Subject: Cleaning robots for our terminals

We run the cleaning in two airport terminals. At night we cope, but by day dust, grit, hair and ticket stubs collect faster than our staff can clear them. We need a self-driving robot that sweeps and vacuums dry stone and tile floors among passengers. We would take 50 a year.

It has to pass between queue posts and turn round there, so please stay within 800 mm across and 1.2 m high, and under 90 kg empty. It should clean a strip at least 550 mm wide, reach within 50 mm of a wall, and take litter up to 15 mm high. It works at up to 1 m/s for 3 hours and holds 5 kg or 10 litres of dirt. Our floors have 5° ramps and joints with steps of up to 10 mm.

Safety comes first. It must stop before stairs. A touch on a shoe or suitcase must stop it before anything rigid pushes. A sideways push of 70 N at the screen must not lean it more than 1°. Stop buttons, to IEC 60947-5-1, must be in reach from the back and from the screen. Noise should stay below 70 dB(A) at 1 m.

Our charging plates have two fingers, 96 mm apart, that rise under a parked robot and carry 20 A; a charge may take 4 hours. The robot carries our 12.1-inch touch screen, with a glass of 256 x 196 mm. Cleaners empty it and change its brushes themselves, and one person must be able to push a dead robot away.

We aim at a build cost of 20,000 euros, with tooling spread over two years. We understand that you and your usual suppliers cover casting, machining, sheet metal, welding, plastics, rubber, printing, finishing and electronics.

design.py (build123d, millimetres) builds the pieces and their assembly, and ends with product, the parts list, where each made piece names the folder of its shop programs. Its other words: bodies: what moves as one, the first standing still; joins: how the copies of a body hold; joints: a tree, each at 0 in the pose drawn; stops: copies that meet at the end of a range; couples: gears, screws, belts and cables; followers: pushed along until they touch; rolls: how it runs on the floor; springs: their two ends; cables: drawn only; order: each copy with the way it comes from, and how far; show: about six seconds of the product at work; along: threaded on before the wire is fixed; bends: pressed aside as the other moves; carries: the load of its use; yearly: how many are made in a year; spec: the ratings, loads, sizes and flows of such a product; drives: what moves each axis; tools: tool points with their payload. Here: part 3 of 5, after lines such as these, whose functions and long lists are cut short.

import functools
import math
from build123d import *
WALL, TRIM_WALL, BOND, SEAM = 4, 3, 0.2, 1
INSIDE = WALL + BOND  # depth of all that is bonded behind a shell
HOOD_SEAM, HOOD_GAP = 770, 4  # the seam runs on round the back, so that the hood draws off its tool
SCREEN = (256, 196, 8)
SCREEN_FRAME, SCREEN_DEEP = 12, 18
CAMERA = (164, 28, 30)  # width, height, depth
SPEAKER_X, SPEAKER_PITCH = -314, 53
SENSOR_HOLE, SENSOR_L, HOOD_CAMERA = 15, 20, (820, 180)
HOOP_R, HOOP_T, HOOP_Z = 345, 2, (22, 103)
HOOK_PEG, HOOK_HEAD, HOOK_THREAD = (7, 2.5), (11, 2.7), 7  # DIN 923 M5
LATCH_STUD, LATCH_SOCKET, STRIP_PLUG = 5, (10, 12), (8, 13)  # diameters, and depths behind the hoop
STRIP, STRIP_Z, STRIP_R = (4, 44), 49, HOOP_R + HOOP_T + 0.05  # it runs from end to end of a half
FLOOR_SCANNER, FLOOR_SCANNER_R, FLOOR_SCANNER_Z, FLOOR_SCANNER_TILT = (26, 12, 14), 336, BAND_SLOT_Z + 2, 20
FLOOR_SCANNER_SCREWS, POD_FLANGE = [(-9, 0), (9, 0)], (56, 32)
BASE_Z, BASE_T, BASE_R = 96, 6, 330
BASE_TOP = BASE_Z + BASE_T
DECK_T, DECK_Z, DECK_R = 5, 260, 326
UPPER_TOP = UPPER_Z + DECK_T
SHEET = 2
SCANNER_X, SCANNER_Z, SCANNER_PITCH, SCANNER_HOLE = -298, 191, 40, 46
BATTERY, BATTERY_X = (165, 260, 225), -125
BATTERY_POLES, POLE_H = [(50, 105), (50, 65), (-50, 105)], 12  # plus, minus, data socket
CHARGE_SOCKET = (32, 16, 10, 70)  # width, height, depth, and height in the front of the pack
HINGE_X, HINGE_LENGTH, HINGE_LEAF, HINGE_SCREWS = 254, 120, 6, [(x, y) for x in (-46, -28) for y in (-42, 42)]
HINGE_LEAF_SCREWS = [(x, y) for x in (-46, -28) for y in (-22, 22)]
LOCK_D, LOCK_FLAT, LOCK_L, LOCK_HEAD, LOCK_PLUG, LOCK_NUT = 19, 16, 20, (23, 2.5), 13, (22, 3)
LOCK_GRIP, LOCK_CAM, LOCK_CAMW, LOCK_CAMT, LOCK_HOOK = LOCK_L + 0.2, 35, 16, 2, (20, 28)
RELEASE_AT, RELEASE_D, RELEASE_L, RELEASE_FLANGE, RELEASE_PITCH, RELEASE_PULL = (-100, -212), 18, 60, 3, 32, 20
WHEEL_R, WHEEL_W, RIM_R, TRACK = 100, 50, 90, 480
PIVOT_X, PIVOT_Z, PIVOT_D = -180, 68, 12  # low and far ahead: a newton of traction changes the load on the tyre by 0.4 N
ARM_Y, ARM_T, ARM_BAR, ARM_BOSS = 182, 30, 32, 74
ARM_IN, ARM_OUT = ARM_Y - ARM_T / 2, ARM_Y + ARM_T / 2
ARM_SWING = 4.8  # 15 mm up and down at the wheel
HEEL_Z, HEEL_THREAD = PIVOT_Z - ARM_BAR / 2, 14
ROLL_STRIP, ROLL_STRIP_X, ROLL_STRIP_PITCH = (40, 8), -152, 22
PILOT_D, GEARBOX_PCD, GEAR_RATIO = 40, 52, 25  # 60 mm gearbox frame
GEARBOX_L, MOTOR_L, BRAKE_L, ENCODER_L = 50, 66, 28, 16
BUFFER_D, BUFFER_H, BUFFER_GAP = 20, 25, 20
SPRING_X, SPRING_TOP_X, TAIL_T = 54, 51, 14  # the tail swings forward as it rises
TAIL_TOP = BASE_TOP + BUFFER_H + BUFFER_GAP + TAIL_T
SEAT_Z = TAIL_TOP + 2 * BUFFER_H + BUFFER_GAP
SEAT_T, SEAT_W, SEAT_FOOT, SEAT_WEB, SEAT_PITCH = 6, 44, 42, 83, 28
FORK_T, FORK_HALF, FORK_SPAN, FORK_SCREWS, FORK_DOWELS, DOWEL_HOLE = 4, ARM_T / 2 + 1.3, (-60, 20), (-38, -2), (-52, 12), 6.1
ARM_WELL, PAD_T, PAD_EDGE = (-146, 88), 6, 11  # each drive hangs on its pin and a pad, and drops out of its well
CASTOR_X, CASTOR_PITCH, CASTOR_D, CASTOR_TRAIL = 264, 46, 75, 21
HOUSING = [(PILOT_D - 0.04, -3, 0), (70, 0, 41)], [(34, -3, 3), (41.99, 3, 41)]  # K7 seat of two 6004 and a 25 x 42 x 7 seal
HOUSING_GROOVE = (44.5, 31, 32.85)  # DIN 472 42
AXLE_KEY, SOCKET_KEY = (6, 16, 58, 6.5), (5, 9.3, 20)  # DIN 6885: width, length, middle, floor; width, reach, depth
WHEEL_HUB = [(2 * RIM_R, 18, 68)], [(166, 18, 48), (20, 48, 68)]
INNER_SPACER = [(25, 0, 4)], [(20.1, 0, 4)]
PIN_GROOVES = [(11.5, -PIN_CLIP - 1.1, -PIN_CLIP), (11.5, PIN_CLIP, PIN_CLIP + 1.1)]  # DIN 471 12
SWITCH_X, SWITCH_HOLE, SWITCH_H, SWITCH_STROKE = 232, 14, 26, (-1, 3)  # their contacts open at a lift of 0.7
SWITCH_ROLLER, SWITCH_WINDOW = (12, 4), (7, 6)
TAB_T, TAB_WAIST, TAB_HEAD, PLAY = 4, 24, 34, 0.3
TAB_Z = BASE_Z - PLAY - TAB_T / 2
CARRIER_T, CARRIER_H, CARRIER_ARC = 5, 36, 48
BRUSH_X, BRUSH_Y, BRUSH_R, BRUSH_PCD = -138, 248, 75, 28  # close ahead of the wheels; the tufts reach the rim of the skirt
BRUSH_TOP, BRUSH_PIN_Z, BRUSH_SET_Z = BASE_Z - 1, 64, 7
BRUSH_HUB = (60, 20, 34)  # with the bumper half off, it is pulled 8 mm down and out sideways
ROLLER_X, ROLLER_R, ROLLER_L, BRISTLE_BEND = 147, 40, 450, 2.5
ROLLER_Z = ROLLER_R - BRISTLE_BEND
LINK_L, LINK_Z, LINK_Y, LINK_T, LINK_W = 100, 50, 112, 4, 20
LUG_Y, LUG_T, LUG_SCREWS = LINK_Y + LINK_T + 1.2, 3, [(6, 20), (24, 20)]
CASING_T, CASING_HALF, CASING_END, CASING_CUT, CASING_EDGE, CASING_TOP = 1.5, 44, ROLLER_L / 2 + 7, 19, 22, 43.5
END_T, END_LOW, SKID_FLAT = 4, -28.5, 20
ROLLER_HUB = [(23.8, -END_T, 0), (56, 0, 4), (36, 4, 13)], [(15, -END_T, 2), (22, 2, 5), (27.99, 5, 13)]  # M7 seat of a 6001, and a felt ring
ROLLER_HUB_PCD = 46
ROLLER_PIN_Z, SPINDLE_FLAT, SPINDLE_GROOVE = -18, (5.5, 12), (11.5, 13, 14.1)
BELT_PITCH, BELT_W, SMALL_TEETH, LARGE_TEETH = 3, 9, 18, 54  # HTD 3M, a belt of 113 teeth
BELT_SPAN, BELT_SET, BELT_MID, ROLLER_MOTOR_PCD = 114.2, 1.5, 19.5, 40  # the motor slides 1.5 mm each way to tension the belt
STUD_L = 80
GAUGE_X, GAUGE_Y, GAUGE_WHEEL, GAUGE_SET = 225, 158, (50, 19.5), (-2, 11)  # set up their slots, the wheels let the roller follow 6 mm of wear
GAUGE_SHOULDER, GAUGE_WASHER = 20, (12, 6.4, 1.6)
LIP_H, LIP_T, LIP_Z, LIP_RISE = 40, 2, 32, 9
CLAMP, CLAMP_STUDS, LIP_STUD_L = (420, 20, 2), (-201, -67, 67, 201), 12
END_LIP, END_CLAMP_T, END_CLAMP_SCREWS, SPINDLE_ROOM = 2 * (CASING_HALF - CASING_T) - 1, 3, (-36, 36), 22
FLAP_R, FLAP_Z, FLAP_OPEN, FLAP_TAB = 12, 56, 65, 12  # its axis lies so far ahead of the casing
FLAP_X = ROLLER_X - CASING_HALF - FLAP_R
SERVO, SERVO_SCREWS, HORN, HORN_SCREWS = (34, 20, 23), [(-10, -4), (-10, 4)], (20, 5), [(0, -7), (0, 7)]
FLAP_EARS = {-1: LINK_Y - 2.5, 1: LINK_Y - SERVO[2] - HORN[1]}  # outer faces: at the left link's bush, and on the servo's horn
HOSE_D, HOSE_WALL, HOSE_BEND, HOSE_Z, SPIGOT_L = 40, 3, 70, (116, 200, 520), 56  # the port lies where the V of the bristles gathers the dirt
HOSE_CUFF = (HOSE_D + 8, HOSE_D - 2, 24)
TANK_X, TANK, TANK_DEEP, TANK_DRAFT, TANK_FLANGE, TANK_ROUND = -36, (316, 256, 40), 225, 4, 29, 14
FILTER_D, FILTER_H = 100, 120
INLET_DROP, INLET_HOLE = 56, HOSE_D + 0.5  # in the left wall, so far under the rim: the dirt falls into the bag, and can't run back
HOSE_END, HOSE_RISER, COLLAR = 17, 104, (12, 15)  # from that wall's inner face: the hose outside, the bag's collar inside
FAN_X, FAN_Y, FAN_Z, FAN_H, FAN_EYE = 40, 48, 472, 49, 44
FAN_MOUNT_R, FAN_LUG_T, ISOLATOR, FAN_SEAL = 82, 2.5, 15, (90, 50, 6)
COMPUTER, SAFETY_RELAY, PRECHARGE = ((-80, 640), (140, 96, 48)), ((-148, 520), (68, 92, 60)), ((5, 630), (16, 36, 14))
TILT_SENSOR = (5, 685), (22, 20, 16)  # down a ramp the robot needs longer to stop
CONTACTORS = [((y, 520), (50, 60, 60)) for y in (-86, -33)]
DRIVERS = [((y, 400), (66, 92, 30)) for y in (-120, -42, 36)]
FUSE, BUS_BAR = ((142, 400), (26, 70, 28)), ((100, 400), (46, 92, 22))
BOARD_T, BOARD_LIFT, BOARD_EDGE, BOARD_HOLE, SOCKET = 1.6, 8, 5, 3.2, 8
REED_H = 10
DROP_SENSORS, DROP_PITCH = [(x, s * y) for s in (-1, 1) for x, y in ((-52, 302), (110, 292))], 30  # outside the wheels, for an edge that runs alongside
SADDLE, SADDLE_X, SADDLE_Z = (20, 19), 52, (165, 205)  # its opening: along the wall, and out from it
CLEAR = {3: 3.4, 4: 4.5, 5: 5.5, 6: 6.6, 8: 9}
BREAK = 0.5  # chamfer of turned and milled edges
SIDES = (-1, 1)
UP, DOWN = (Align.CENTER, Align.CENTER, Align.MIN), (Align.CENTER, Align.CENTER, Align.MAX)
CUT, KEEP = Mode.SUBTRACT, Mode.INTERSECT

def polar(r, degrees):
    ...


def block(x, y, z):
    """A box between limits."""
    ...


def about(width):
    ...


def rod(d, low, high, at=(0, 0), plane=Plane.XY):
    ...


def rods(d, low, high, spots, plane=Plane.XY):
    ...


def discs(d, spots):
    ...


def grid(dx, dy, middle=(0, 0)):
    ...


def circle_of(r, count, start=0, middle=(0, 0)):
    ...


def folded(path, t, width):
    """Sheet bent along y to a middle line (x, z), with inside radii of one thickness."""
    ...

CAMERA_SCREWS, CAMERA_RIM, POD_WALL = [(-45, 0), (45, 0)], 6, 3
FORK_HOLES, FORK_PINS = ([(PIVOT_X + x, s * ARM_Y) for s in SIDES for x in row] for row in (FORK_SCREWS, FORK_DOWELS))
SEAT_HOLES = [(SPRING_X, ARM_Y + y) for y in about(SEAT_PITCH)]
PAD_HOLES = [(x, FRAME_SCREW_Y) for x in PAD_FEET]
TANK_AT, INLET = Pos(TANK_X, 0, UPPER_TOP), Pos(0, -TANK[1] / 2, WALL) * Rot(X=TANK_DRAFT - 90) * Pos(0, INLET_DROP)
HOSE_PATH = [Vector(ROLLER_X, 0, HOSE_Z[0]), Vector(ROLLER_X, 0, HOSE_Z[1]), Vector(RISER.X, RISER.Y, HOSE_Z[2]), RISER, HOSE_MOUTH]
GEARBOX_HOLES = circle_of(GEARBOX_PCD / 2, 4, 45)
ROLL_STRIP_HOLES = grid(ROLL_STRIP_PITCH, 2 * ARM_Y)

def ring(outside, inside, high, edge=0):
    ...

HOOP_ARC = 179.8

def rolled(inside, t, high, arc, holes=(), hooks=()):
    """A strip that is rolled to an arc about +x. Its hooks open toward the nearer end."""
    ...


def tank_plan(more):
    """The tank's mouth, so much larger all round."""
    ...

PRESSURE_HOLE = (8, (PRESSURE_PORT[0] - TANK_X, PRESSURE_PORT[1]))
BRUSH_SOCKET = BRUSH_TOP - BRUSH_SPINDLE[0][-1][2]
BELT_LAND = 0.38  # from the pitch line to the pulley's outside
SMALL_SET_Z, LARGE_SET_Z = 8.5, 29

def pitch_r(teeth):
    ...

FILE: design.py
def pulley(teeth, bore, hubs, set_z):
    with BuildPart() as part:
        with BuildSketch(Plane.XY.offset(BELT_MID)):
            Circle(pitch_r(teeth) - BELT_LAND)
            with PolarLocations(pitch_r(teeth) - BELT_LAND - 0.35, teeth):
                Circle(0.9, mode=CUT)
        extrude(amount=BELT_W / 2 + 1, both=True)
        add([rod(*hub) for hub in hubs])
        add([rod(bore, 0, 40), rod(4, 0, 20, (0, set_z), Plane.YZ)], mode=CUT)
    return part.part


def make_motor_pulley():
    return pulley(SMALL_TEETH, 8, [(18, 4, 13), (22, 13, 14), (22, 25, 26)], SMALL_SET_Z)


def make_roller_pulley():
    return pulley(LARGE_TEETH, 12.02, [(16, 13, 14), (24, 25, 33)], LARGE_SET_Z)


def make_timing_belt():
    # its back, without the teeth
    small, large = pitch_r(SMALL_TEETH), pitch_r(LARGE_TEETH)
    lean = math.degrees(math.acos((large - small) / BELT_SPAN))
    with BuildPart() as part:
        with BuildSketch():
            for more, mode in ((0.85, Mode.ADD), (-BELT_LAND, CUT)):
                (a, b), (c, d) = polar(large + more, lean), polar(small + more, lean)
                with BuildLine():
                    ThreePointArc((a, b), (-large - more, 0), (a, -b))
                    Line((a, -b), (BELT_SPAN + c, -d))
                    ThreePointArc((BELT_SPAN + c, -d), (BELT_SPAN + small + more, 0), (BELT_SPAN + c, d))
                    Line((BELT_SPAN + c, d), (a, b))
                make_face(mode=mode)
        extrude(amount=BELT_W / 2, both=True)
    return part.part


def make_suction_hose():
    with BuildPart() as part:
        with BuildLine():
            FilletPolyline(*HOSE_PATH, radius=HOSE_BEND)
        with BuildSketch(Plane(HOSE_PATH[0])):
            Circle(HOSE_D / 2 + HOSE_WALL)
            Circle(HOSE_D / 2, mode=CUT)
        sweep()
        with Locations(HOSE_PATH[0]):
            add(ring(*HOSE_CUFF))  # a push-on cuff, so that the brush head comes off for service
    return part.part


def make_hose_clip():
    r = HOSE_D / 2 + HOSE_WALL
    with BuildPart() as part:
        add([rod(2 * r + 1.6, -4.5, 4.5), block(about(18), (-r - 8, -r), about(10))])
        Hole(r - 0.02)
    return part.part


def make_fan_case():
    with BuildPart() as part:
        add(rod(130, 0, FAN_H))
        fillet(part.edges().group_by(Axis.Z)[-1], 6)
        with BuildSketch():
            with PolarLocations(FAN_MOUNT_R - 12, 3):
                SlotCenterToCenter(24, 18)
            add(discs(CLEAR[4], circle_of(FAN_MOUNT_R, 3)), mode=CUT)
        extrude(amount=FAN_LUG_T)
        add([rod(76, -60, 0), block(about(20), (60, 74), (14, 28))])  # motor and socket
        add([rod(122, 3, FAN_H - 5), rod(FAN_EYE, 20, FAN_H), *rods(16, 0, 3, circle_of(48, 12)), rod(8.1, -56, 3), rod(31, -50, -10)], mode=CUT)
    return part.part


def make_fan_impeller():
    """Blades between two discs, on the motor's rotor."""
    with BuildPart() as part:
        add([rod(8, -55, 28), rod(30, -49.9, -10.1), rod(104, 26, 28), rod(104, 38, 40)])
        add(rod(FAN_EYE, 38, 40), mode=CUT)
        with BuildSketch(Plane.XY.offset(28)):
            with PolarLocations(36, 9):
                Rectangle(36, 1.5, rotation=48)
        extrude(amount=10)
    return part.part


def make_fine_filter():
    with BuildPart() as part:
        add([rod(FAN_EYE + 0.8, -WALL, 0), rod(FILTER_D, 0, 4), rod(FILTER_D, FILTER_H - 4, FILTER_H)])
        with BuildSketch(Plane.XY.offset(4)):  # 50 pleats, 18 deep
            Polygon(*[polar(FILTER_D / 2 - 1 - 18 * (k % 2), 3.6 * k) for k in range(100)], align=None)
        extrude(amount=FILTER_H - 8)
        add([rod(FAN_EYE - 5, -WALL, 4), rod(58, 4, FILTER_H - 4)], mode=CUT)
    return part.part


def make_dust_bag():
    """Drawn filled, over the filter. Its collar stands under the cover with room for a hand behind its grip, and shuts as it is drawn off the pipe."""
    floor, (near, far) = WALL - TANK_DEEP, COLLAR
    with BuildPart() as part:
        for wall, mode in ((0, Mode.ADD), (1.5, CUT)):
            with BuildPart(mode=mode):
                extrude(Plane.XY.offset(-wall) * tank_plan(-5 - wall), amount=12 + 2 * wall - TANK_DEEP, taper=TANK_DRAFT)
                add([block((20 - wall, 200), (-8 - wall, 150), (floor, floor + FILTER_H + 4 + wall)), INLET * block(about(400), about(600), (-20, far + wall)),
                     INLET * block(about(100 + 2 * wall), (-100, wall - 26), (0, 60 + wall))], mode=CUT)
        with BuildSketch(Plane(INLET).offset(near)):
            RectangleRounded(90, 2 * INLET_DROP - 8, 8)
            with Locations((0, 17 - INLET_DROP)):
                SlotOverall(70, 16, mode=CUT)
        extrude(amount=far - near)
        add(INLET * rod(HOSE_D - 1, 0, far + 3), mode=CUT)
    return part.part


def make_battery():
    with BuildPart() as part:
        with BuildSketch():
            RectangleRounded(*BATTERY[:2], 10)
        extrude(amount=BATTERY[2])
        add(rods(16, BATTERY[2], BATTERY[2] + POLE_H, BATTERY_POLES))
        width, high, deep, z = CHARGE_SOCKET
        add(block((-BATTERY[0] / 2, deep - BATTERY[0] / 2), about(width), (z - high / 2, z + high / 2)), mode=CUT)
        with Locations(*[(0, y, BATTERY[2] - 34) for y in about(BATTERY[1])]):  # grips
            Box(90, 30, 26, mode=CUT)
    return part.part


def rack_unit(size, sockets):
    """A cased unit on a two-hole foot, with its plug-in terminals on the face."""
    width, high, deep = size
    with BuildPart() as part:
        with BuildSketch():
            RectangleRounded(width, high + 20, 3)
            add(discs(CLEAR[4], [(0, y) for y in about(high + 10)]), mode=CUT)
        extrude(amount=2)
        Box(*size, align=UP)
        add([block(about(width - 8), (y - 6, y + 6), (deep, deep + SOCKET)) for y in sockets])
    return part.part


def finned(size):
    with BuildPart() as part:
        add(rack_unit(size, about(size[1] - 20)))
        with BuildSketch(Plane.XY.offset(size[2])):
            with GridLocations(8, 0, size[0] // 8 - 1, 1):
                Rectangle(5, size[1] - 40)
        extrude(amount=-8, mode=CUT)
    return part.part


def make_computer():
    return finned(COMPUTER[1])


def make_motor_driver():
    return finned(DRIVERS[0][1])


def make_safety_relay():
    return rack_unit(SAFETY_RELAY[1], (*about(SAFETY_RELAY[1][1] - 20), -12, 12))


def make_contactor():
    return rack_unit(CONTACTORS[0][1], about(CONTACTORS[0][1][1] - 20))


def make_precharge_resistor():
    return rack_unit(PRECHARGE[1], about(PRECHARGE[1][1] - 20))


def make_tilt_sensor():
    return rack_unit(TILT_SENSOR[1], [0])


def make_main_fuse():
    return rack_unit(FUSE[1], about(FUSE[1][1] - 20))


def make_bus_bar():
    return rack_unit(BUS_BAR[1], (*about(BUS_BAR[1][1] - 20), -12, 12))


def make_isolator():
    with BuildPart() as part:
        add([rod(50, -DECK_T - 36, -DECK_T), rod(22, -DECK_T, 14), block(about(20), about(7), (14, 36)), *rods(10, -DECK_T - 48, -DECK_T - 36, [(-13, 0), (13, 0)])])
    return part.part


STOP_D = 22  # threaded body in the hole
STOP_COLLAR = 29.5  # collar diameter
STOP_COLLAR_H = 11  # collar height
STOP_HEAD = 40  # mushroom head diameter
STOP_HEAD_H = 19  # head height
STOP_RISE = 39  # head's top above the panel, without a key
STOP_TRAVEL = 5  # travel to the latch
STOP_KEY_D = 0  # lock barrel in the head, 0 for twist release
STOP_PANEL = 2  # panel thickness that it is drawn for
STOP_MAX_PANEL = 5  # thickest panel
STOP_NUT = 29  # fixing ring diameter
STOP_NUT_H = 6  # fixing ring height
STOP_DEEP = 47  # depth behind the panel's front, without solder tabs
STOP_BLOCK_W = 10  # width of one contact block
STOP_BLOCK_L = 38  # length of the contact blocks
STOP_BLOCKS = 2  # contact blocks side by side
STOP_SCREW = 5.5  # head of a terminal screw, turned from behind (0: solder tabs)
STOP_TERM_W = 0  # solder tab's width (0: screw terminals)
STOP_TERM_T = 0  # solder tab's thickness
STOP_TERM_L = 0  # solder tab's length


def make_stop_body():
    with BuildPart() as body:
        Cylinder(STOP_COLLAR / 2, STOP_COLLAR_H, align=(Align.CENTER, Align.CENTER, Align.MIN))
        fillet(body.edges().group_by(Axis.Z)[-1], 1.2)
        Cylinder(STOP_D / 2, STOP_MAX_PANEL + STOP_NUT_H + 2, rotation=(180, 0, 0), align=(Align.CENTER, Align.CENTER, Align.MIN))
        with Locations((0, 0, STOP_COLLAR_H)):
            Cylinder(0.41 * STOP_D + 0.15, 2 * STOP_TRAVEL + 2, mode=Mode.SUBTRACT)  # the head's stem slides here
    return body.part


def make_stop_head():
    with BuildPart() as head:
        with Locations((0, 0, STOP_RISE - STOP_HEAD_H / 2)):
            Cylinder(STOP_HEAD / 2, STOP_HEAD_H)
        fillet(head.edges().group_by(Axis.Z)[-1], 0.5 * STOP_HEAD_H)
        fillet(head.edges().group_by(Axis.Z)[0], 1.5)
        with Locations((0, 0, STOP_COLLAR_H - 0.8)):
            Cylinder(0.41 * STOP_D, STOP_RISE - STOP_COLLAR_H - 2, align=(Align.CENTER, Align.CENTER, Align.MIN))
        if STOP_KEY_D:
            with Locations((0, 0, STOP_RISE - 1)):
                Cylinder(STOP_KEY_D / 2, 5, align=(Align.CENTER, Align.CENTER, Align.MIN))
            with Locations((0, 0, STOP_RISE + 4)):
                Box(2, 0.55 * STOP_KEY_D, 6, mode=Mode.SUBTRACT)  # keyway
        else:
            with BuildSketch(Plane.XY.offset(STOP_RISE)):  # arrows that show the way to turn
                for a in (0, 120, 240):
                    SlotArc(CenterArc((0, 0), 0.19 * STOP_HEAD, a, 60), 0.035 * STOP_HEAD)
                    with Locations(Location((0.19 * STOP_HEAD * math.cos(math.radians(a)), 0.19 * STOP_HEAD * math.sin(math.radians(a)), 0), (0, 0, a + 30))):
                        RegularPolygon(0.07 * STOP_HEAD, 3)
            extrude(amount=-0.7, mode=Mode.SUBTRACT)
    return head.part


def make_stop_nut():
    with BuildPart() as nut:
        with Locations((0, 0, -STOP_PANEL - STOP_NUT_H / 2)):
            Cylinder(STOP_NUT / 2, STOP_NUT_H)
            with PolarLocations(STOP_NUT / 2, 12):
                Cylinder(0.05 * STOP_NUT, STOP_NUT_H, mode=Mode.SUBTRACT)
            Cylinder(STOP_D / 2, STOP_NUT_H, mode=Mode.SUBTRACT)
    return nut.part

def make_stop_contacts():
    top = -STOP_MAX_PANEL - STOP_NUT_H - 2
    with BuildPart() as contacts:
        with Locations((0, 0, top - 3)):
            Box(STOP_COLLAR, STOP_COLLAR, 6)  # coupling on the body's end
        fillet(contacts.edges().filter_by(Axis.Z), 2)
        with Locations((0, 0, (top - 6 - STOP_DEEP) / 2)):
            with GridLocations(STOP_BLOCK_W, 0, STOP_BLOCKS, 1):
                Box(STOP_BLOCK_W - 0.3, STOP_BLOCK_L, STOP_DEEP + top - 6)
        if STOP_SCREW:
            with GridLocations(STOP_BLOCK_W, STOP_BLOCK_L, STOP_BLOCKS, 2):
                with Locations((0, 0, 8 - STOP_DEEP)):
                    Box(4.5, 12, 4.5, mode=Mode.SUBTRACT)  # the wire goes in at the block's end
            with GridLocations(STOP_BLOCK_W, STOP_BLOCK_L - 10, STOP_BLOCKS, 2):
                with Locations((0, 0, -STOP_DEEP)):
                    Cylinder(STOP_SCREW / 2 + 0.5, 6, mode=Mode.SUBTRACT)
                with Locations((0, 0, 2.2 - STOP_DEEP)):
                    Cylinder(STOP_SCREW / 2, 2.4)  # terminal screw, sunk
                with Locations((0, 0, 1 - STOP_DEEP)):
                    Box(STOP_SCREW, 1, 1.6, mode=Mode.SUBTRACT)
        else:
            with Locations((0, 0, -STOP_DEEP - STOP_TERM_L / 2)):
                with GridLocations(STOP_BLOCK_W, STOP_BLOCK_L - 1.6 * STOP_TERM_W, STOP_BLOCKS, 2):
                    Box(STOP_TERM_W, STOP_TERM_T, STOP_TERM_L)
    return contacts.part


def make_lock_barrel():
    with BuildPart() as part:
        Cylinder(LOCK_D / 2, LOCK_L, align=DOWN)
        Box(LOCK_D, LOCK_FLAT, 2 * LOCK_L, mode=KEEP)
        Cylinder(LOCK_HEAD[0] / 2, LOCK_HEAD[1], align=UP)
        chamfer(part.edges().group_by(Axis.Z)[-1], 1)
        Hole(LOCK_PLUG / 2 + 0.05)
    return part.part


def make_lock_plug():
    with BuildPart() as part:
        add(rod(LOCK_PLUG, -LOCK_GRIP, LOCK_HEAD[1]))
        add(block(about(2.3), about(7.8), (-14, LOCK_HEAD[1])), mode=CUT)  # keyway
    return part.part


def make_lock_cam():
    """A hook, with the screw that holds it on the plug's square."""
    with BuildPart() as part:
        with BuildSketch(Plane.XY.offset(-LOCK_GRIP)) as cam:
            Circle(LOCK_CAMW / 2)
            Rectangle(LOCK_CAM, LOCK_CAMW, align=(Align.MIN, Align.CENTER))
            fillet(cam.vertices().group_by(Axis.X)[-1], 3)
            with Locations((LOCK_HOOK[0], 2)):
                Rectangle(LOCK_HOOK[1] - LOCK_HOOK[0], LOCK_CAMW, align=(Align.MIN, Align.MAX), mode=CUT)
        extrude(amount=-LOCK_CAMT)
        with BuildSketch(Plane.XY.offset(-LOCK_GRIP - LOCK_CAMT)):
            RegularPolygon(4, 6, major_radius=False)
        extrude(amount=-3.5)
    return part.part


def make_barrel_nut():
    with BuildPart() as part:
        with BuildSketch():
            RegularPolygon(LOCK_NUT[0] / 2, 6, major_radius=False)
            Circle(LOCK_D / 2, mode=CUT)
        extrude(amount=-LOCK_NUT[1])
    return part.part


def make_release_housing():
    with BuildPart() as part:
        with BuildSketch():
            SlotOverall(RELEASE_PITCH + 12, RELEASE_D + 6)
            add(discs(CLEAR[4], [(x, 0) for x in about(RELEASE_PITCH)]), mode=CUT)
        extrude(amount=RELEASE_FLANGE)
        add(rod(RELEASE_D, -RELEASE_L, 8))
        add([rod(12.1, -30 - RELEASE_PULL, -22), rod(8.1, -22, 8)], mode=CUT)
    return part.part


def make_release_handle():
    """A T-grip on a rod, whose yoke pulls both cables."""
    with BuildPart() as part:
        add([rod(12, -30 - RELEASE_PULL, -22 - RELEASE_PULL), rod(8, -22 - RELEASE_PULL, 28), rod(12, *about(56), (0, 28), Plane.XZ)])
    return part.part


def make_panel_nut():
    with BuildPart() as part:
        with BuildSketch():
            RegularPolygon(13.5, 6, major_radius=False)
            Circle(11, mode=CUT)
        extrude(amount=5)
    return part.part


def make_laser_scanner():
    with BuildPart() as part:
        with BuildSketch():
            RectangleRounded(50, 50, 5)
        extrude(amount=28)
        with Locations((0, 0, 28)):
            Cone(22, 20, 38, align=UP)
        add(rods(3, 0, 6, [(0, y) for y in about(SCANNER_PITCH)]), mode=CUT)
    return part.part


def make_depth_camera():
    """Its back lies on z = 0."""
    with BuildPart() as part:
        with BuildSketch():
            RectangleRounded(*CAMERA[:2], 4)
        extrude(amount=-CAMERA[2])
        add([*rods(12, -CAMERA[2], 1.5 - CAMERA[2], [(x, 0) for x in (-48, -14, 14, 48)]), *rods(3, -5, 0, CAMERA_SCREWS)], mode=CUT)
    return part.part


def flush_sensor(length, eye):
    """A sensor in a barbed rubber sleeve that is pushed into its hole from outside."""
    with BuildPart() as part:
        add(rod(SENSOR_HOLE + 2, 0, 1.2))
        chamfer(part.edges().group_by(Axis.Z)[-1], 0.6)
        add(rod(SENSOR_HOLE + 0.3, -length, 0))
        with Locations((0, 0, -WALL - 0.5)):
            Cone(SENSOR_HOLE / 2, SENSOR_HOLE / 2 + 0.6, 3, align=DOWN)
        add(rod(eye, 0.6, 1.2), mode=CUT)
    return part.part


def make_ultrasonic_sensor():
    return flush_sensor(SENSOR_L, 12)


def make_hood_camera():
    return flush_sensor(SENSOR_L, 7)


def flanged_case(high):
    with BuildPart() as part:
        with BuildSketch():
            SlotCenterToCenter(DROP_PITCH, 10)
            add(discs(CLEAR[3], [(x, 0) for x in about(DROP_PITCH)]), mode=CUT)
        extrude(amount=1.5)
        Box(20, 16, high, align=UP)
    return part.part


def make_drop_sensor():
    with BuildPart() as part:
        add([flanged_case(14), rod(12, -BASE_T, 0)])
    return part.part


SWITCH_COLLAR = (10, 13)


def make_bumper_switch():
    with BuildPart() as part:
        add(flanged_case(SWITCH_H))
        add([rod(SWITCH_ROLLER[0] + 1, 0, 8), rod(8.1, 0, SWITCH_H - 3), rod(10.2, SWITCH_COLLAR[0] + SWITCH_STROKE[0], SWITCH_COLLAR[1] + SWITCH_STROKE[1])], mode=CUT)
    return part.part


def make_switch_plunger():
    """Its roller rests on both edges of the tab's window."""
    (d, wide), tab = SWITCH_ROLLER, TAB_Z + TAB_T / 2 - BASE_TOP
    axle = tab + math.sqrt(d ** 2 - SWITCH_WINDOW[0] ** 2) / 2
    with BuildPart() as part:
        add([rod(8, axle - 2, SWITCH_H - 7), rod(10, *SWITCH_COLLAR), rod(d, *about(wide), (0, axle), Plane.YZ)])
    return part.part


def make_reed_switch():
    with BuildPart() as part:
        add([block(about(10), about(40), (0, 1.5)), block(about(10), about(20), (0, REED_H))])
        add(rods(CLEAR[3], 0, 2, [(0, y) for y in about(30)]), mode=CUT)
    return part.part


def make_floor_scanner():
    """Its back lies on z = 0."""
    width, high, deep = FLOOR_SCANNER
    with BuildPart() as part:
        with BuildSketch():
            RectangleRounded(width, high, 1.5)
        extrude(amount=-deep)
        add([block(about(width - 8), about(3), (-deep, 0.5 - deep)), *rods(3, -5, 0, FLOOR_SCANNER_SCREWS)], mode=CUT)
    return part.part


def make_contact_strip():
    return rolled(STRIP_R, *STRIP, HOOP_ARC)


def make_strip_pad():
    """Two contact rings, flush with the hoop's inner face at z = 0."""
    with BuildPart() as part:
        add([rod(STRIP_PLUG[0], 0, HOOP_T), rod(STRIP_PLUG[0] + 4, HOOP_T, HOOP_T + 3)])
    return part.part


def carrier_socket(d, deep):
    """A knurled body that is pressed into the carrier from inside, up to its flange; the hoop lies on z = 0."""
    with BuildPart() as part:
        add([rod(d + 0.09, -deep, -PLAY), rod(d + 3, -CARRIER_T - 1.6, -CARRIER_T - 0.1)])
        chamfer(part.edges().group_by(Axis.Z)[-1], BREAK)
    return part.part


def make_strip_socket():
    with BuildPart() as part:
        add([carrier_socket(*STRIP_PLUG), *rods(1.5, -1, 0, [(0, 0), (2.5, 0)])])
    return part.part


def make_latch_socket():
    with BuildPart() as part:
        add(carrier_socket(*LATCH_SOCKET))
        Hole(LATCH_STUD / 2)
    return part.part


def make_latch_stud():
    # its spring cup stands on z = 0; the cam at its tip is left out
    with BuildPart() as part:
        add([rod(LATCH_STUD, -LATCH_SOCKET[1], 0), rod(2 * LATCH_STUD, 0, 6)])
        chamfer(part.edges().group_by(Axis.Z)[0] + part.edges().group_by(Axis.Z)[-1], BREAK)
        add(block(about(1.6), about(2 * LATCH_STUD), (4, 6)), mode=CUT)
    return part.part


def make_bumper_peg():
    (d, neck), (head, high) = HOOK_PEG, HOOK_HEAD
    with BuildPart() as part:
        add(screw([(d / 2, 0), (d / 2, neck), (head / 2, neck), (head / 2, neck + high)], 5, HOOK_THREAD, 0))
        add(block(about(1.2), about(head), (neck + high / 2, neck + high)), mode=CUT)
    return part.part


def make_pressure_sensor():
    with BuildPart() as part:
        add([rod(PRESSURE_HOLE[0] + 0.3, 0, WALL + 0.5), rod(20, -8, 0)])
        with Locations((0, 0, WALL + 0.5)):  # barb
            Cone(PRESSURE_HOLE[0] / 2 + 0.6, PRESSURE_HOLE[0] / 2 - 0.5, 2.5, align=UP)
    return part.part


def make_antenna():
    with BuildPart() as part:
        Cylinder(24, 14, align=UP)
        fillet(part.edges().group_by(Axis.Z)[-1], 6)
        add(rod(10, -DECK_T - 6, 0))
    return part.part


def make_speaker():
    with BuildPart() as part:
        with BuildSketch():
            RectangleRounded(66, 66, 7)
            add(discs(3.6, grid(SPEAKER_PITCH, SPEAKER_PITCH)), mode=CUT)
        extrude(amount=1.5)
        Cone(30.5, 16, 20, align=UP)
        add(rod(45, 20, 34))
        Cone(28, 8, 12, align=UP, mode=CUT)
    return part.part


def make_touch_screen():
    with BuildPart() as part:
        with BuildSketch(Plane.XY.offset(-INSIDE)):
            RectangleRounded(*SCREEN)
        extrude(amount=INSIDE + BOND + TRIM_WALL)
        with BuildSketch(Plane.XY.offset(-INSIDE)):
            RectangleRounded(SCREEN[0] + 2 * SCREEN_FRAME, SCREEN[1] + 2 * SCREEN_FRAME, 30)
        extrude(amount=-SCREEN_DEEP)
    return part.part


def make_hinge_base():
    with BuildPart() as part:
        add(block((-55, 9), about(HINGE_LENGTH), (UPPER_TOP - HOOD_SEAM, -8)))
        for span in ((-HINGE_LENGTH / 2, -30.1), (30.1, HINGE_LENGTH / 2)):
            add([block(about(12), span, (-8, 0)), rod(12, *span, plane=Plane.ZX)])
        add([rod(6, *about(HINGE_LENGTH), plane=Plane.ZX), block((6.5, 9), about(60), (-8, 0))])  # pin and stop
        add([block((-55, -12), about(64), (UPPER_TOP - HOOD_SEAM, 0)), *rods(5, UPPER_TOP - HOOD_SEAM, -8, HINGE_SCREWS)], mode=CUT)
    return part.part


def make_hinge_leaf():
    with BuildPart() as part:
        add([block((-55, -9), about(HINGE_LENGTH), (0, HINGE_LEAF)), block((-10, 0), about(60), (0, HINGE_LEAF)), block((-4, 0), about(60), (0, 9)), rod(12, -30, 30, plane=Plane.ZX)])
        add([rod(6, -30, 30, plane=Plane.ZX), *rods(CLEAR[5], 0, HINGE_LEAF, HINGE_LEAF_SCREWS)], mode=CUT)
    return part.part


def make_rubber_buffer():
    with BuildPart() as part:
        Cone(BUFFER_D / 2, BUFFER_D / 2 - 2, BUFFER_H, align=UP)
        add(rod(6, -6, 0))
    return part.part


def make_top_buffer():
    with BuildPart() as part:
        Cone(BUFFER_D / 2, BUFFER_D / 2 - 2, BUFFER_H, align=UP)
        add(rod(6, 0, 7), mode=CUT)
    return part.part


def make_drain_strap():
    with BuildPart() as part:
        add(folded([(-10, -1), (12, -1), (12, -BASE_Z)], 2, 20))
        add(rod(CLEAR[5], -2, 0), mode=CUT)
    return part.part


def make_fan_mount():
    with BuildPart() as part:
        add([rod(ISOLATOR, 0, ISOLATOR), rod(4, -10, 0)])
        add(rod(4, ISOLATOR - 6, ISOLATOR), mode=CUT)
    return part.part


def make_wire_saddle():
    width, high = SADDLE
    with BuildPart() as part:
        add([block(about(16), about(width + 4), (0, 1.5)), block(about(5), about(width + 3), (0, high + 3))])
        add(block(about(5), about(width), (1.5, high + 1.5)), mode=CUT)
    return part.part


def make_grommet(hole, plate):
    with BuildPart() as part:
        add([rod(hole, 0, plate), rod(hole + 5, -2, 0), rod(hole + 5, plate, plate + 2)])
        Hole(hole / 2 - 2)
    return part.part


# ================================================================ standard parts
CAP_HEADS = {3: (5.5, 2.5), 4: (7, 3), 5: (8.5, 4), 8: (13, 6)}
BUTTON_HEADS = {4: (7.6, 2.2, 2.5), 5: (9.5, 2.75, 3), 6: (10.5, 3.3, 4)}
LOCK_NUTS = {4: (7, 4), 5: (8, 5), 6: (10, 6), 12: (18, 12)}
FLANGE_NUT = (6, 10, 6, 14.2, 1.1)  # DIN 6923: thread, flats, height, flange and its rim


def screw(head, d, length, key):
    """head: its (r, z) line from the shank up."""
    top = head[-1][1]
    with BuildPart() as part:
        with BuildSketch(Plane.XZ):
            Polygon((0, -length), (0.4 * d, -length), (d / 2, 0.1 * d - length), (d / 2, 0), *head, (0, top), align=None)
        revolve(axis=Axis.Z)
        if key:
            with BuildSketch(Plane.XY.offset(top)):
                RegularPolygon(key / 2, 6, major_radius=False)
            extrude(amount=-0.55 * key, mode=CUT)
    return part.part


def make_cap_screw(d, length):
    head, key = CAP_HEADS[d]
    return screw([(head / 2, 0), (head / 2, 0.9 * d), (head / 2 - 0.1 * d, d)], d, length, key)


def make_button_screw(d, length):
    head, high, key = BUTTON_HEADS[d]
    return screw([(head / 2, 0), (head / 2, 0.15 * high), (0.42 * head, 0.6 * high), (0.24 * head, high)], d, length, key)


def make_tapping_screw(d, length):
    with BuildPart() as part:
        add(screw([(0.95 * d, 0), (0.95 * d, 0.45 * d), (0.6 * d, 0.8 * d)], d, length, 0))
        add([block(about(a * d), about(b * d), (0.35 * d, d)) for a, b in ((1, 0.2), (0.2, 1))], mode=CUT)
    return part.part


def make_set_screw():
    return screw([(1.6, 0)], 4, 6, 2)


def make_thumb_screw(length):
    return screw([(5, 0), (5, 7.5), (10, 7.5), (10, 11.5)], 5, length, 0)


def make_shoulder_screw(shoulder):
    return screw([(3.98, 0), (3.98, shoulder), (6.5, shoulder), (6.5, shoulder + 5.5)], 6, 11, 4)


def make_flange_nut():
    d, flats, high, flange, rim = FLANGE_NUT
    with BuildPart() as part:
        with BuildSketch():
            RegularPolygon(flats / 2, 6, major_radius=False)
        extrude(amount=high)
        Cylinder(flange / 2, rim, align=UP)
        Hole(d / 2)
    return part.part


def make_lock_nut(d):
    flats, high = LOCK_NUTS[d]
    with BuildPart() as part:
        with BuildSketch():
            RegularPolygon(flats / 2, 6, major_radius=False)
        extrude(amount=0.9 * high)
        Cylinder(0.45 * flats, 1.2 * high, align=UP)
        Hole(d / 2)
    return part.part


def make_clinch_nut(d, shank, body, high):
    with BuildPart() as part:
        add([rod(shank, -0.9, 0), rod(body, 0, high)])
        Hole(d / 2)
    return part.part


def make_hammer_nut():
    with BuildPart() as part:
        add(block(about(7.8), about(16), (-4.2, 0)))
        chamfer(part.edges().filter_by(Axis.X).group_by(Axis.Z)[0], 1.8)
        Cylinder(3.9, 1.6, align=UP)
        Hole(2.5)
    return part.part


def make_pin(d, length):
    with BuildPart() as part:
        Cylinder(d / 2, length, align=UP)
        chamfer(part.edges().filter_by(GeomType.CIRCLE), 0.3)
    return part.part


def make_weld_stud():
    with BuildPart() as part:
        add([rod(7.5, 0, 1), rod(6, 0, STUD_L)])
    return part.part


def make_key():
    width, length, middle, floor = AXLE_KEY
    with BuildPart() as part:
        with BuildSketch(Plane.YZ):
            SlotOverall(length, width, rotation=90)
        extrude(amount=width)
    return part.part


EXTERNAL_CIRCLIP_T = 1  # ring thickness
EXTERNAL_CIRCLIP_LUG = 3.3  # height of the lugs, across the ring
EXTERNAL_CIRCLIP_B = 1.8  # ring's width opposite the gap
EXTERNAL_CIRCLIP_HOLE = 1.7  # plier holes
EXTERNAL_CIRCLIP_WIDE = 3.4  # width of a lug, along the ring
EXTERNAL_CIRCLIP_GROOVE = 11.5  # groove diameter
EXTERNAL_CIRCLIP_GAP = 3.3  # gap between the lugs, fitted


def make_external_circlip_ring():
    inner = EXTERNAL_CIRCLIP_GROOVE / 2  # it sits on the groove's floor
    across = EXTERNAL_CIRCLIP_GAP / 2 + EXTERNAL_CIRCLIP_WIDE / 2  # from the middle to a plier hole
    with BuildPart() as ring:
        with BuildSketch() as flat:
            with Locations((0, 0.2 * EXTERNAL_CIRCLIP_B)):
                Circle(inner + 0.8 * EXTERNAL_CIRCLIP_B)  # off centre: the ring thins towards its lugs
            with Locations((-across, -0.6 * inner), (across, -0.6 * inner)):
                Rectangle(EXTERNAL_CIRCLIP_WIDE, inner + EXTERNAL_CIRCLIP_LUG, align=(Align.CENTER, Align.MAX))
            Circle(inner + EXTERNAL_CIRCLIP_LUG, mode=Mode.INTERSECT)
            Circle(inner, mode=Mode.SUBTRACT)
            Rectangle(EXTERNAL_CIRCLIP_GAP, inner + 2 * EXTERNAL_CIRCLIP_LUG, align=(Align.CENTER, Align.MAX), mode=Mode.SUBTRACT)
            fillet(flat.vertices(), 0.15 * EXTERNAL_CIRCLIP_B)
            down = math.sqrt((inner + EXTERNAL_CIRCLIP_LUG - EXTERNAL_CIRCLIP_HOLE) ** 2 - across**2)
            with Locations((-across, -down), (across, -down)):
                Circle(EXTERNAL_CIRCLIP_HOLE / 2, mode=Mode.SUBTRACT)  # for the pliers
        extrude(amount=EXTERNAL_CIRCLIP_T)
    return ring.part


INTERNAL_CIRCLIP_T = 1.75  # ring thickness
INTERNAL_CIRCLIP_LUG = 5.9  # height of the lugs, across the ring
INTERNAL_CIRCLIP_B = 4.1  # ring's width opposite the gap
INTERNAL_CIRCLIP_HOLE = 2.5  # plier holes
INTERNAL_CIRCLIP_GROOVE = 44.5  # groove diameter
INTERNAL_CIRCLIP_GAP = 7.1  # gap between the lugs, fitted


def make_internal_circlip_ring():
    outer = INTERNAL_CIRCLIP_GROOVE / 2  # it presses on the groove's floor
    reach, across = outer - INTERNAL_CIRCLIP_LUG + INTERNAL_CIRCLIP_HOLE, INTERNAL_CIRCLIP_GAP / 2 + INTERNAL_CIRCLIP_HOLE  # a plier hole from the middle of the ring, and of the gap
    turn = math.asin(across / reach)
    with BuildPart() as ring:
        with BuildSketch() as flat:
            Circle(outer + INTERNAL_CIRCLIP_B)
            with Locations((0, -0.2 * INTERNAL_CIRCLIP_B)):
                Circle(outer - 0.8 * INTERNAL_CIRCLIP_B, mode=Mode.SUBTRACT)  # off centre: the ring thins towards its lugs
            with Locations(Location((0, 0, 0), (0, 0, math.degrees(turn)))):
                with Locations((-INTERNAL_CIRCLIP_GAP / 4, -outer)):
                    Rectangle(2 * INTERNAL_CIRCLIP_HOLE + INTERNAL_CIRCLIP_GAP / 2, 2 * INTERNAL_CIRCLIP_LUG)
            mirror(about=Plane.YZ)
            Circle(outer, mode=Mode.INTERSECT)
            Rectangle(INTERNAL_CIRCLIP_GAP, 2 * outer, align=(Align.CENTER, Align.MAX), mode=Mode.SUBTRACT)
            fillet(flat.vertices(), 0.2 * INTERNAL_CIRCLIP_B)
            with Locations(*[(side * across, -reach * math.cos(turn)) for side in (-1, 1)]):
                Circle(INTERNAL_CIRCLIP_HOLE / 2, mode=Mode.SUBTRACT)  # for the pliers
        extrude(amount=INTERNAL_CIRCLIP_T)
    return ring.part


def make_flanged_bush(bore, flange, length):
    with BuildPart() as part:
        add([rod(bore + 2.05, 1 - length, 0), rod(flange, 0, 1)])
        Hole(bore / 2 + 0.01)
    return part.part


def make_insert(d, length=8):
    with BuildPart() as part:
        add(rod(d + 1, -length, 0))
        Hole(d / 2)
    return part.part


# ================================================================ where each copy stands, what moves, and the order of assembly
# Screws and set screws in tapped metal take a medium threadlocker; the thumb screws, those that clamp ABS, and those of the end lips go in dry.
PLACES, BODIES, JOINS, JOINTS, STOPS, COUPLES, FOLLOWERS, SPRINGS, DRIVES, WHEELS = {}, {"frame": []}, [], [], [], [], [], [], [], []
ABOVE, BELOW, AHEAD, BEHIND, LEFT, RIGHT = (0, 0, 1), (0, 0, -1), (-1, 0, 0), (1, 0, 0), (0, -1, 0), (0, 1, 0)
SIDE = {-1: "left", 1: "right"}
OVER, HERE = Rot(180, 0, 0), Location()


def put(piece, *places, on="frame"):
    """Places copies of a piece on a body, and gives their names."""
    known = PLACES.setdefault(piece, [])
    names = [f"{piece}-{len(known) + k + 1}" for k in range(len(places))]
    known += places
    BODIES.setdefault(on, []).extend(names)
    return names


def facing(origin, way, x=ABOVE):
    return Plane(origin, x_dir=x, z_dir=way).location


def upright(x, y, z):
    """For a plate that is drawn as seen from the left."""
    return facing((x, y, z), LEFT, BEHIND)


def on_top(holes, z, place=HERE):
    return [place * Pos(*hole, z) for hole in holes]


def beneath(holes, z, place=HERE):
    return [p * OVER for p in on_top(holes, z, place)]


def axis_of(place, local=ABOVE):
    return [round(v, 6) for v in (place * Pos(*local)).position - place.position]


def join(how, copies, to):
    JOINS.extend([a, b, how] for a, b in zip(copies, to * len(copies)))


def hinge(name, on, at, axis, **more):
    JOINTS.append({"name": name, "type": "hinge", "on": on, "moves": name, "at": list(at), "axis": list(axis), **more})


def step(copies, way=None, travel=60):
    return {"put": copies, "from": list(way), "travel": travel} if way else {"put": copies}


def each_along(copies, travel=40, way=ABOVE):
    """One step a copy, each along its own axis."""
    return [step([c], axis_of(PLACES[c.rpartition("-")[0]][int(c.rpartition("-")[2]) - 1], way), travel) for c in copies]


def led_in(copies, *path):
    return {"put": copies, "path": [list(move) for move in path]}


def threaded(copies):
    return {"put": copies, "in_place": "threaded"}


def group(name, steps, way=None, travel=300, path=None):
    return [{"group": name, "steps": steps}, {"put": ["@" + name], "path": path} if path else step(["@" + name], way, travel)]


def castor(s):
    name, seat = {-1: "front castor", 1: "rear castor"}[s], Pos(s * CASTOR_X, 0, BASE_Z)
    axle, holes = (s * CASTOR_X + CASTOR_TRAIL, 0, CASTOR_D / 2), grid(CASTOR_PITCH, CASTOR_PITCH)
    unit = put("Castor plate", seat) + put("Castor fork", seat, on=name)
    hinge(name, "frame", seat.position, ABOVE)
    for k in SIDES:
        wheel = f"{name} {SIDE[k]} wheel"
        unit += put("Castor wheel", facing(axle, (0, k, 0)), on=wheel)
        hinge(wheel, name, axle, LEFT)
        WHEELS.append([wheel, unit[-1]])
    return [step(unit, BELOW), step(put("Button screw M5x16", *on_top(holes, BASE_T, seat)), ABOVE), step(put("Lock nut M5", *beneath(holes, -2, seat)), BELOW, 9)]


def wheel_drive(s):
    arm, wheel, rotor = (f"{SIDE[s]} {part}" for part in ("arm", "wheel", "wheel rotor"))
    out, inward, pivot = (0, s, 0), (0, -s, 0), (PIVOT_X, s * ARM_Y, PIVOT_Z)
    face = facing((0, s * ARM_OUT, WHEEL_R), out)
    flange = face * Pos(Z=-ARM_T)
    tail = flange * Pos(Z=-GEARBOX_L)
    first, width = HOUSING[1][1][1], 12
    rows = [face * Pos(Z=first), face * Pos(Z=first + width + INNER_SPACER[0][0][2])]
    hub_face = WHEEL_HUB[0][0][2]

    lever = put("Swing arm", upright(0, s * ARM_Y, WHEEL_R), on=arm)
    bushes = put("Pivot bush", *[facing(pivot, way) * Pos(Z=ARM_T / 2) for way in (out, inward)], on=arm)
    housing = put("Bearing housing", face, on=arm)
    outer, inner = put("Axle bearing outer ring", *rows, on=arm), put("Axle bearing inner ring", *rows, on=wheel)
    spacers = put("Outer spacer", rows[0] * Pos(Z=width), on=arm) + put("Inner spacer", rows[0] * Pos(Z=width), on=wheel)
    clip, seal = put("Bore circlip", face * Pos(Z=HOUSING_GROOVE[1]), on=arm), put("Shaft seal", face * Pos(Z=HOUSING[0][1][2] - 7), on=arm)
    axle, hub = put("Axle", face, on=wheel), put("Wheel hub", face, on=wheel)
    key = put("Wheel key", face * Pos(AXLE_KEY[3], 0, AXLE_KEY[2]), on=wheel)
    tyre = put("Tyre", face * Pos(Z=TRACK / 2 - ARM_OUT), on=wheel)
    case, output, sun = put("Gearbox case", flange, on=arm), put("Gearbox output", flange, on=wheel), put("Gearbox sun", flange, on=rotor)
    stator, spinner = put("Wheel motor stator", tail, on=arm), put("Wheel motor rotor", tail, on=rotor)
    rear = put("Wheel brake", tail * Pos(Z=-MOTOR_L), on=arm) + put("Wheel encoder", tail * Pos(Z=-MOTOR_L - BRAKE_L), on=arm)
    fork, pin = put("Pivot fork", facing((PIVOT_X, s * ARM_Y, BASE_Z), BELOW, RIGHT)), put("Pivot pin", facing(pivot, out))
    pin_clips = put("Shaft circlip", *[facing(pivot, out, (s, 0, 0)) * Pos(Z=g[1] + 0.05) for g in PIN_GROOVES])
    low, high = (((SPRING_X + SPRING_TOP_X) / 2, s * ARM_Y, z) for z in (TAIL_TOP, SEAT_Z))
    top = Pos(SPRING_TOP_X, s * ARM_Y, SEAT_Z)
    droop, bump = put("Rubber buffer", Pos(SPRING_X, s * ARM_Y, BASE_TOP)), put("Top buffer", top * OVER)
    pad = facing((0, 0, BASE_Z - PAD_T / 2), (0, 0, s), BEHIND)
    seat_holes, frame_holes = ([(x, s * y) for x, y in holes] for holes in (SEAT_HOLES, PAD_HOLES))
    fork_holes, dowels = [h for h in FORK_HOLES if h[1] * s > 0], put("Fork dowel", *beneath([h for h in FORK_PINS if h[1] * s > 0], BASE_TOP))
    riding, spring = put("Rubber buffer", Pos(SPRING_X, s * ARM_Y, TAIL_TOP), on=arm), put("Wheel spring", Pos(*low))

    join("press", dowels, BASE)
    join("press", bushes, lever)
    join("press", outer + seal, housing)
    join("press", inner + key, axle)
    join("glue", tyre, hub)
    join("snap", pin_clips, pin)
    hinge(arm, "frame", pivot, LEFT, range=[-ARM_SWING, ARM_SWING])
    hinge(wheel, arm, face.position, LEFT)
    hinge(rotor, arm, face.position, LEFT)
    STOPS.extend([{"joint": arm, "at": -ARM_SWING, "between": lever + droop}, {"joint": arm, "at": ARM_SWING, "between": riding + bump}])
    SPRINGS.append({"copy": spring[0], "from": [arm, low], "to": ["frame", high]})
    COUPLES.append({"follows": rotor, "drive": wheel, "ratio": GEAR_RATIO, "between": sun + output, "unit": True})
    DRIVES.append({"joint": wheel, "by": stator + spinner, "rated": 10, "peak": 20, "speed": 720, "brake": True})
    WHEELS.append([wheel, *tyre])
    return [
        step(dowels, ABOVE), step(fork, BELOW), step(put("Button screw M6x20", *beneath(fork_holes, BASE_Z - FORK_T)), BELOW), step(put("Lock nut M6", *on_top(fork_holes, BASE_TOP)), ABOVE),
        *group(f"{SIDE[s]} drive", [
            step(housing), step([outer[0], inner[0]], out), step(spacers, out), step([outer[1], inner[1]], out), step(clip, out), step(seal, out), step(axle, inward, 120),
            step(put("Seal sleeve", rows[1] * Pos(Z=width), on=wheel), out, 80), step(key, ABOVE), step(lever, inward), *each_along(bushes), step(riding, ABOVE),
            step(case + output + sun + stator + spinner + rear, inward), step(put("Cap screw M5x80", *on_top(GEARBOX_HOLES, HOUSING[0][1][2], face), on=arm), out, 100),
            *group(f"{SIDE[s]} tyred wheel", [step(hub), step(tyre, out)], out, 100),
            step(put("Wheel washer", face * Pos(Z=hub_face), on=wheel), out), step(put("Lock nut M12", face * Pos(Z=hub_face + 5), on=wheel), out),
            step(spring, ABOVE), step(bump, ABOVE),
            *group(f"{SIDE[s]} spring seat", [step(put("Spring seat", Pos(0, s * ARM_Y, BASE_TOP))), led_in(droop, (0, 0, 8), (-60, 0, 0)), step(put("Seat pad", pad), BELOW),
                                              step(put("Button screw M6x12", *beneath(seat_holes, BASE_Z - PAD_T)), BELOW)], BEHIND, 100),
            step(put("Button screw M6x12", top * Pos(Z=SEAT_T)), ABOVE)], BELOW),
        step(pin, out, 140), step(pin_clips, BELOW), step(put("Button screw M6x20", *beneath(frame_holes, BASE_Z - PAD_T)), BELOW, 110)]


def anti_roll_strip():
    at = Pos(ROLL_STRIP_X, 0, HEEL_Z - ROLL_STRIP[1])
    strip = put("Anti-roll strip", at, on="left arm")
    screws = [c for s in SIDES for c in put("Button screw M6x20", *beneath([h for h in ROLL_STRIP_HOLES if h[1] * s > 0], 0, at), on=f"{SIDE[s]} arm")]
    SPRINGS.append({"copy": strip[0], "from": ["left arm", (ROLL_STRIP_X, -ARM_Y, HEEL_Z)], "to": ["right arm", (ROLL_STRIP_X, ARM_Y, HEEL_Z)]})
    return [step(strip, BELOW), step(screws, BELOW)]


def brush_drive(s):
    name, at = f"{SIDE[s]} brush", Pos(BRUSH_X, s * BRUSH_Y)
    face, top = at * Pos(Z=BASE_TOP) * OVER, at * Pos(Z=BRUSH_TOP) * OVER
    motor = put("Brush motor", face) + put("Brush motor shaft", face, on=name)
    spindle, pin = put("Brush spindle", top, on=name), put("Drive pin", top * facing((-12, 0, BRUSH_PIN_Z), BEHIND), on=name)
    join("press", pin, spindle)
    hinge(name, "frame", face.position, (0, 0, s))
    DRIVES.append({"joint": name, "by": motor, "rated": 1.5, "peak": 3, "speed": 660})
    return [step(motor, ABOVE), step(put("Cap screw M3x12", *on_top(circle_of(BRUSH_PCD / 2, 4, 45), BASE_T, face)), BELOW),
            *group(f"{name} spindle", [step(spindle), step(pin, AHEAD)], BELOW, 40), step(put("Set screw", top * facing((9, 0, BRUSH_SET_Z), BEHIND), on=name), BEHIND, 12)]


def side_brush(s):
    name, at = f"{SIDE[s]} brush", Pos(BRUSH_X, s * BRUSH_Y)
    brush, magnet = put("Side brush", at, on=name), put("Magnet", at * Pos(Z=BRUSH_SOCKET - 3), on=name)
    join("glue", magnet, brush)
    join("magnet", magnet, [f"Brush spindle-{1 + (s > 0)}"])
    return group(f"{name} disc", [step(brush), step(magnet, ABOVE)], path=[[0, 0, BRUSH_SOCKET - BRUSH_HUB[2] - 2], [0, s * 200, 0]])


def roller_end(s, plate):
    """A plate with its hub, felt ring, bearing and spindle."""
    face, out, inward = facing((ROLLER_X, s * (CASING_END + END_T), ROLLER_Z), (0, s, 0)), (0, s, 0), (0, -s, 0)
    (_, felt, _), (_, seat, _) = ROLLER_HUB[1][1:]
    hub, spindle = put("Roller hub", face, on="roller float"), put("Roller spindle", face, on="roller")
    outer, inner = put("Roller bearing outer ring", face * Pos(Z=seat), on="roller float"), put("Roller bearing inner ring", face * Pos(Z=seat), on="roller")
    pin = put("Drive pin", face * facing((-12, 0, ROLLER_PIN_Z), BEHIND), on="roller")
    join("press", outer, hub)
    join("press", inner + pin, spindle)
    return face, [*plate, step(hub, out), step(put("Button screw M4x8", *on_top(circle_of(ROLLER_HUB_PCD / 2, 3), ROLLER_HUB[0][1][2], face), on="roller float"), out),
                  step(put("Felt ring", face * Pos(Z=felt), on="roller float"), out), step(outer + inner, out), *group(f"{SIDE[s]} roller spindle", [step(spindle), step(pin, ABOVE)], inward, 60)]


def gauge_wheel(s):
    name, out = f"{SIDE[s]} gauge wheel", (0, s, 0)
    face = facing((GAUGE_X, s * (GAUGE_Y + LUG_T / 2), GAUGE_WHEEL[0] / 2), out)
    shoulder = face * Pos(Z=GAUGE_WASHER[2])
    wheel = put("Gauge wheel", shoulder * Pos(Z=GAUGE_SHOULDER / 2), on=name)
    hinge(name, "roller float", face.position, LEFT)
    WHEELS.append([name, *wheel])
    return [*group(f"{name} on its axle", [step(put("Gauge axle", shoulder, on="roller float")), step(wheel, (0, -s, 0)), step(put("Washer M6", face, on="roller float"), (0, -s, 0))], path=[[0, s * 12, 0], [80, 0, 0]]),
            step(put("Flange nut M6", face * Pos(Z=-LUG_T) * OVER, on="roller float"), (0, -s, 0), 20)]


def clamped_lip(lip, clamp, face, row, sheet, on="roller float"):
    """Studs in a sheet, and on its face a lip, a clamp (piece and thickness) and lock nuts."""
    holes, out, (piece, thick) = [(x, LIP_Z) for x in row], axis_of(face), clamp
    studs = put("Lip stud", *on_top(holes, -CASING_T, face), on=on)
    join("press", studs, sheet)
    return [step(studs, axis_of(face, BELOW), 20), step(put(lip, face, on=on), BELOW), step(put(piece, face * Pos(0, LIP_Z, LIP_T), on=on), out, 12),
            step(put("Lock nut M4", *on_top(holes, LIP_T + thick, face), on=on), out, 12)]


def end_lip(s):
    on, face = "roller float", facing((ROLLER_X, s * CASING_END, 0), (0, -s, 0), (s, 0, 0))
    return [step(put("End lip", face, on=on), BELOW), step(put("End clamp", face * Pos(0, LIP_Z, LIP_T), on=on), BELOW),
            step(put("Button screw M4x10", *beneath([(x, LIP_Z) for x in END_CLAMP_SCREWS], -END_T, face), on=on), (0, s, 0))]


def litter_flap(casing, links):
    """It hangs on the servo's horn, and on a shoulder screw in the left link."""
    name, head, wall = "litter flap", "roller float", facing((ROLLER_X - CASING_HALF, 0, 0), AHEAD, LEFT)
    seat, eye = upright(FLAP_X, LINK_Y, FLAP_Z), upright(FLAP_X, -FLAP_EARS[-1], FLAP_Z)
    blade, ears = put("Flap blade", wall, on=name), put("Flap ear", *[upright(FLAP_X, s * (y - SHEET / 2), FLAP_Z) for s, y in FLAP_EARS.items()], on=name)
    servo, bush = put("Flap servo", seat, on=head) + put("Servo horn", seat, on=name), put("Link bush", facing((FLAP_X, -LINK_Y, FLAP_Z), RIGHT), on=head)
    join("weld", ears, blade)  # TIG
    join("press", bush, links[:1])
    hinge(name, head, seat.position, RIGHT, range=[0, FLAP_OPEN])
    STOPS.append({"joint": name, "at": 0, "between": blade + casing})
    DRIVES.append({"joint": name, "by": servo, "rated": 0.3, "peak": 0.9, "speed": 360})
    return [step(bush, RIGHT, 20), step(servo, LEFT), step(put("Cap screw M3x8", *beneath(SERVO_SCREWS, -LINK_T, seat), on=head), RIGHT),
            *group("flap", [step(blade), step(ears, AHEAD), *clamped_lip("Front lip", ("Lip clamp", CLAMP[2]), wall * Pos(Z=CASING_T), CLAMP_STUDS, blade, name)], BELOW, 80),
            step(put("Cap screw M3x6", *on_top(HORN_SCREWS, SERVO[2] + HORN[1] + SHEET, seat), on=name), LEFT),
            step(put("Flap shoulder screw", eye, on=name), LEFT), step(put("Lock nut M6", eye * Pos(Z=-SHEET) * OVER, on=name), RIGHT, 20)]

ROLLER_AT, ROLLER_COVER = Pos(ROLLER_X, 0, ROLLER_Z), upright(ROLLER_X, -CASING_END, ROLLER_Z)
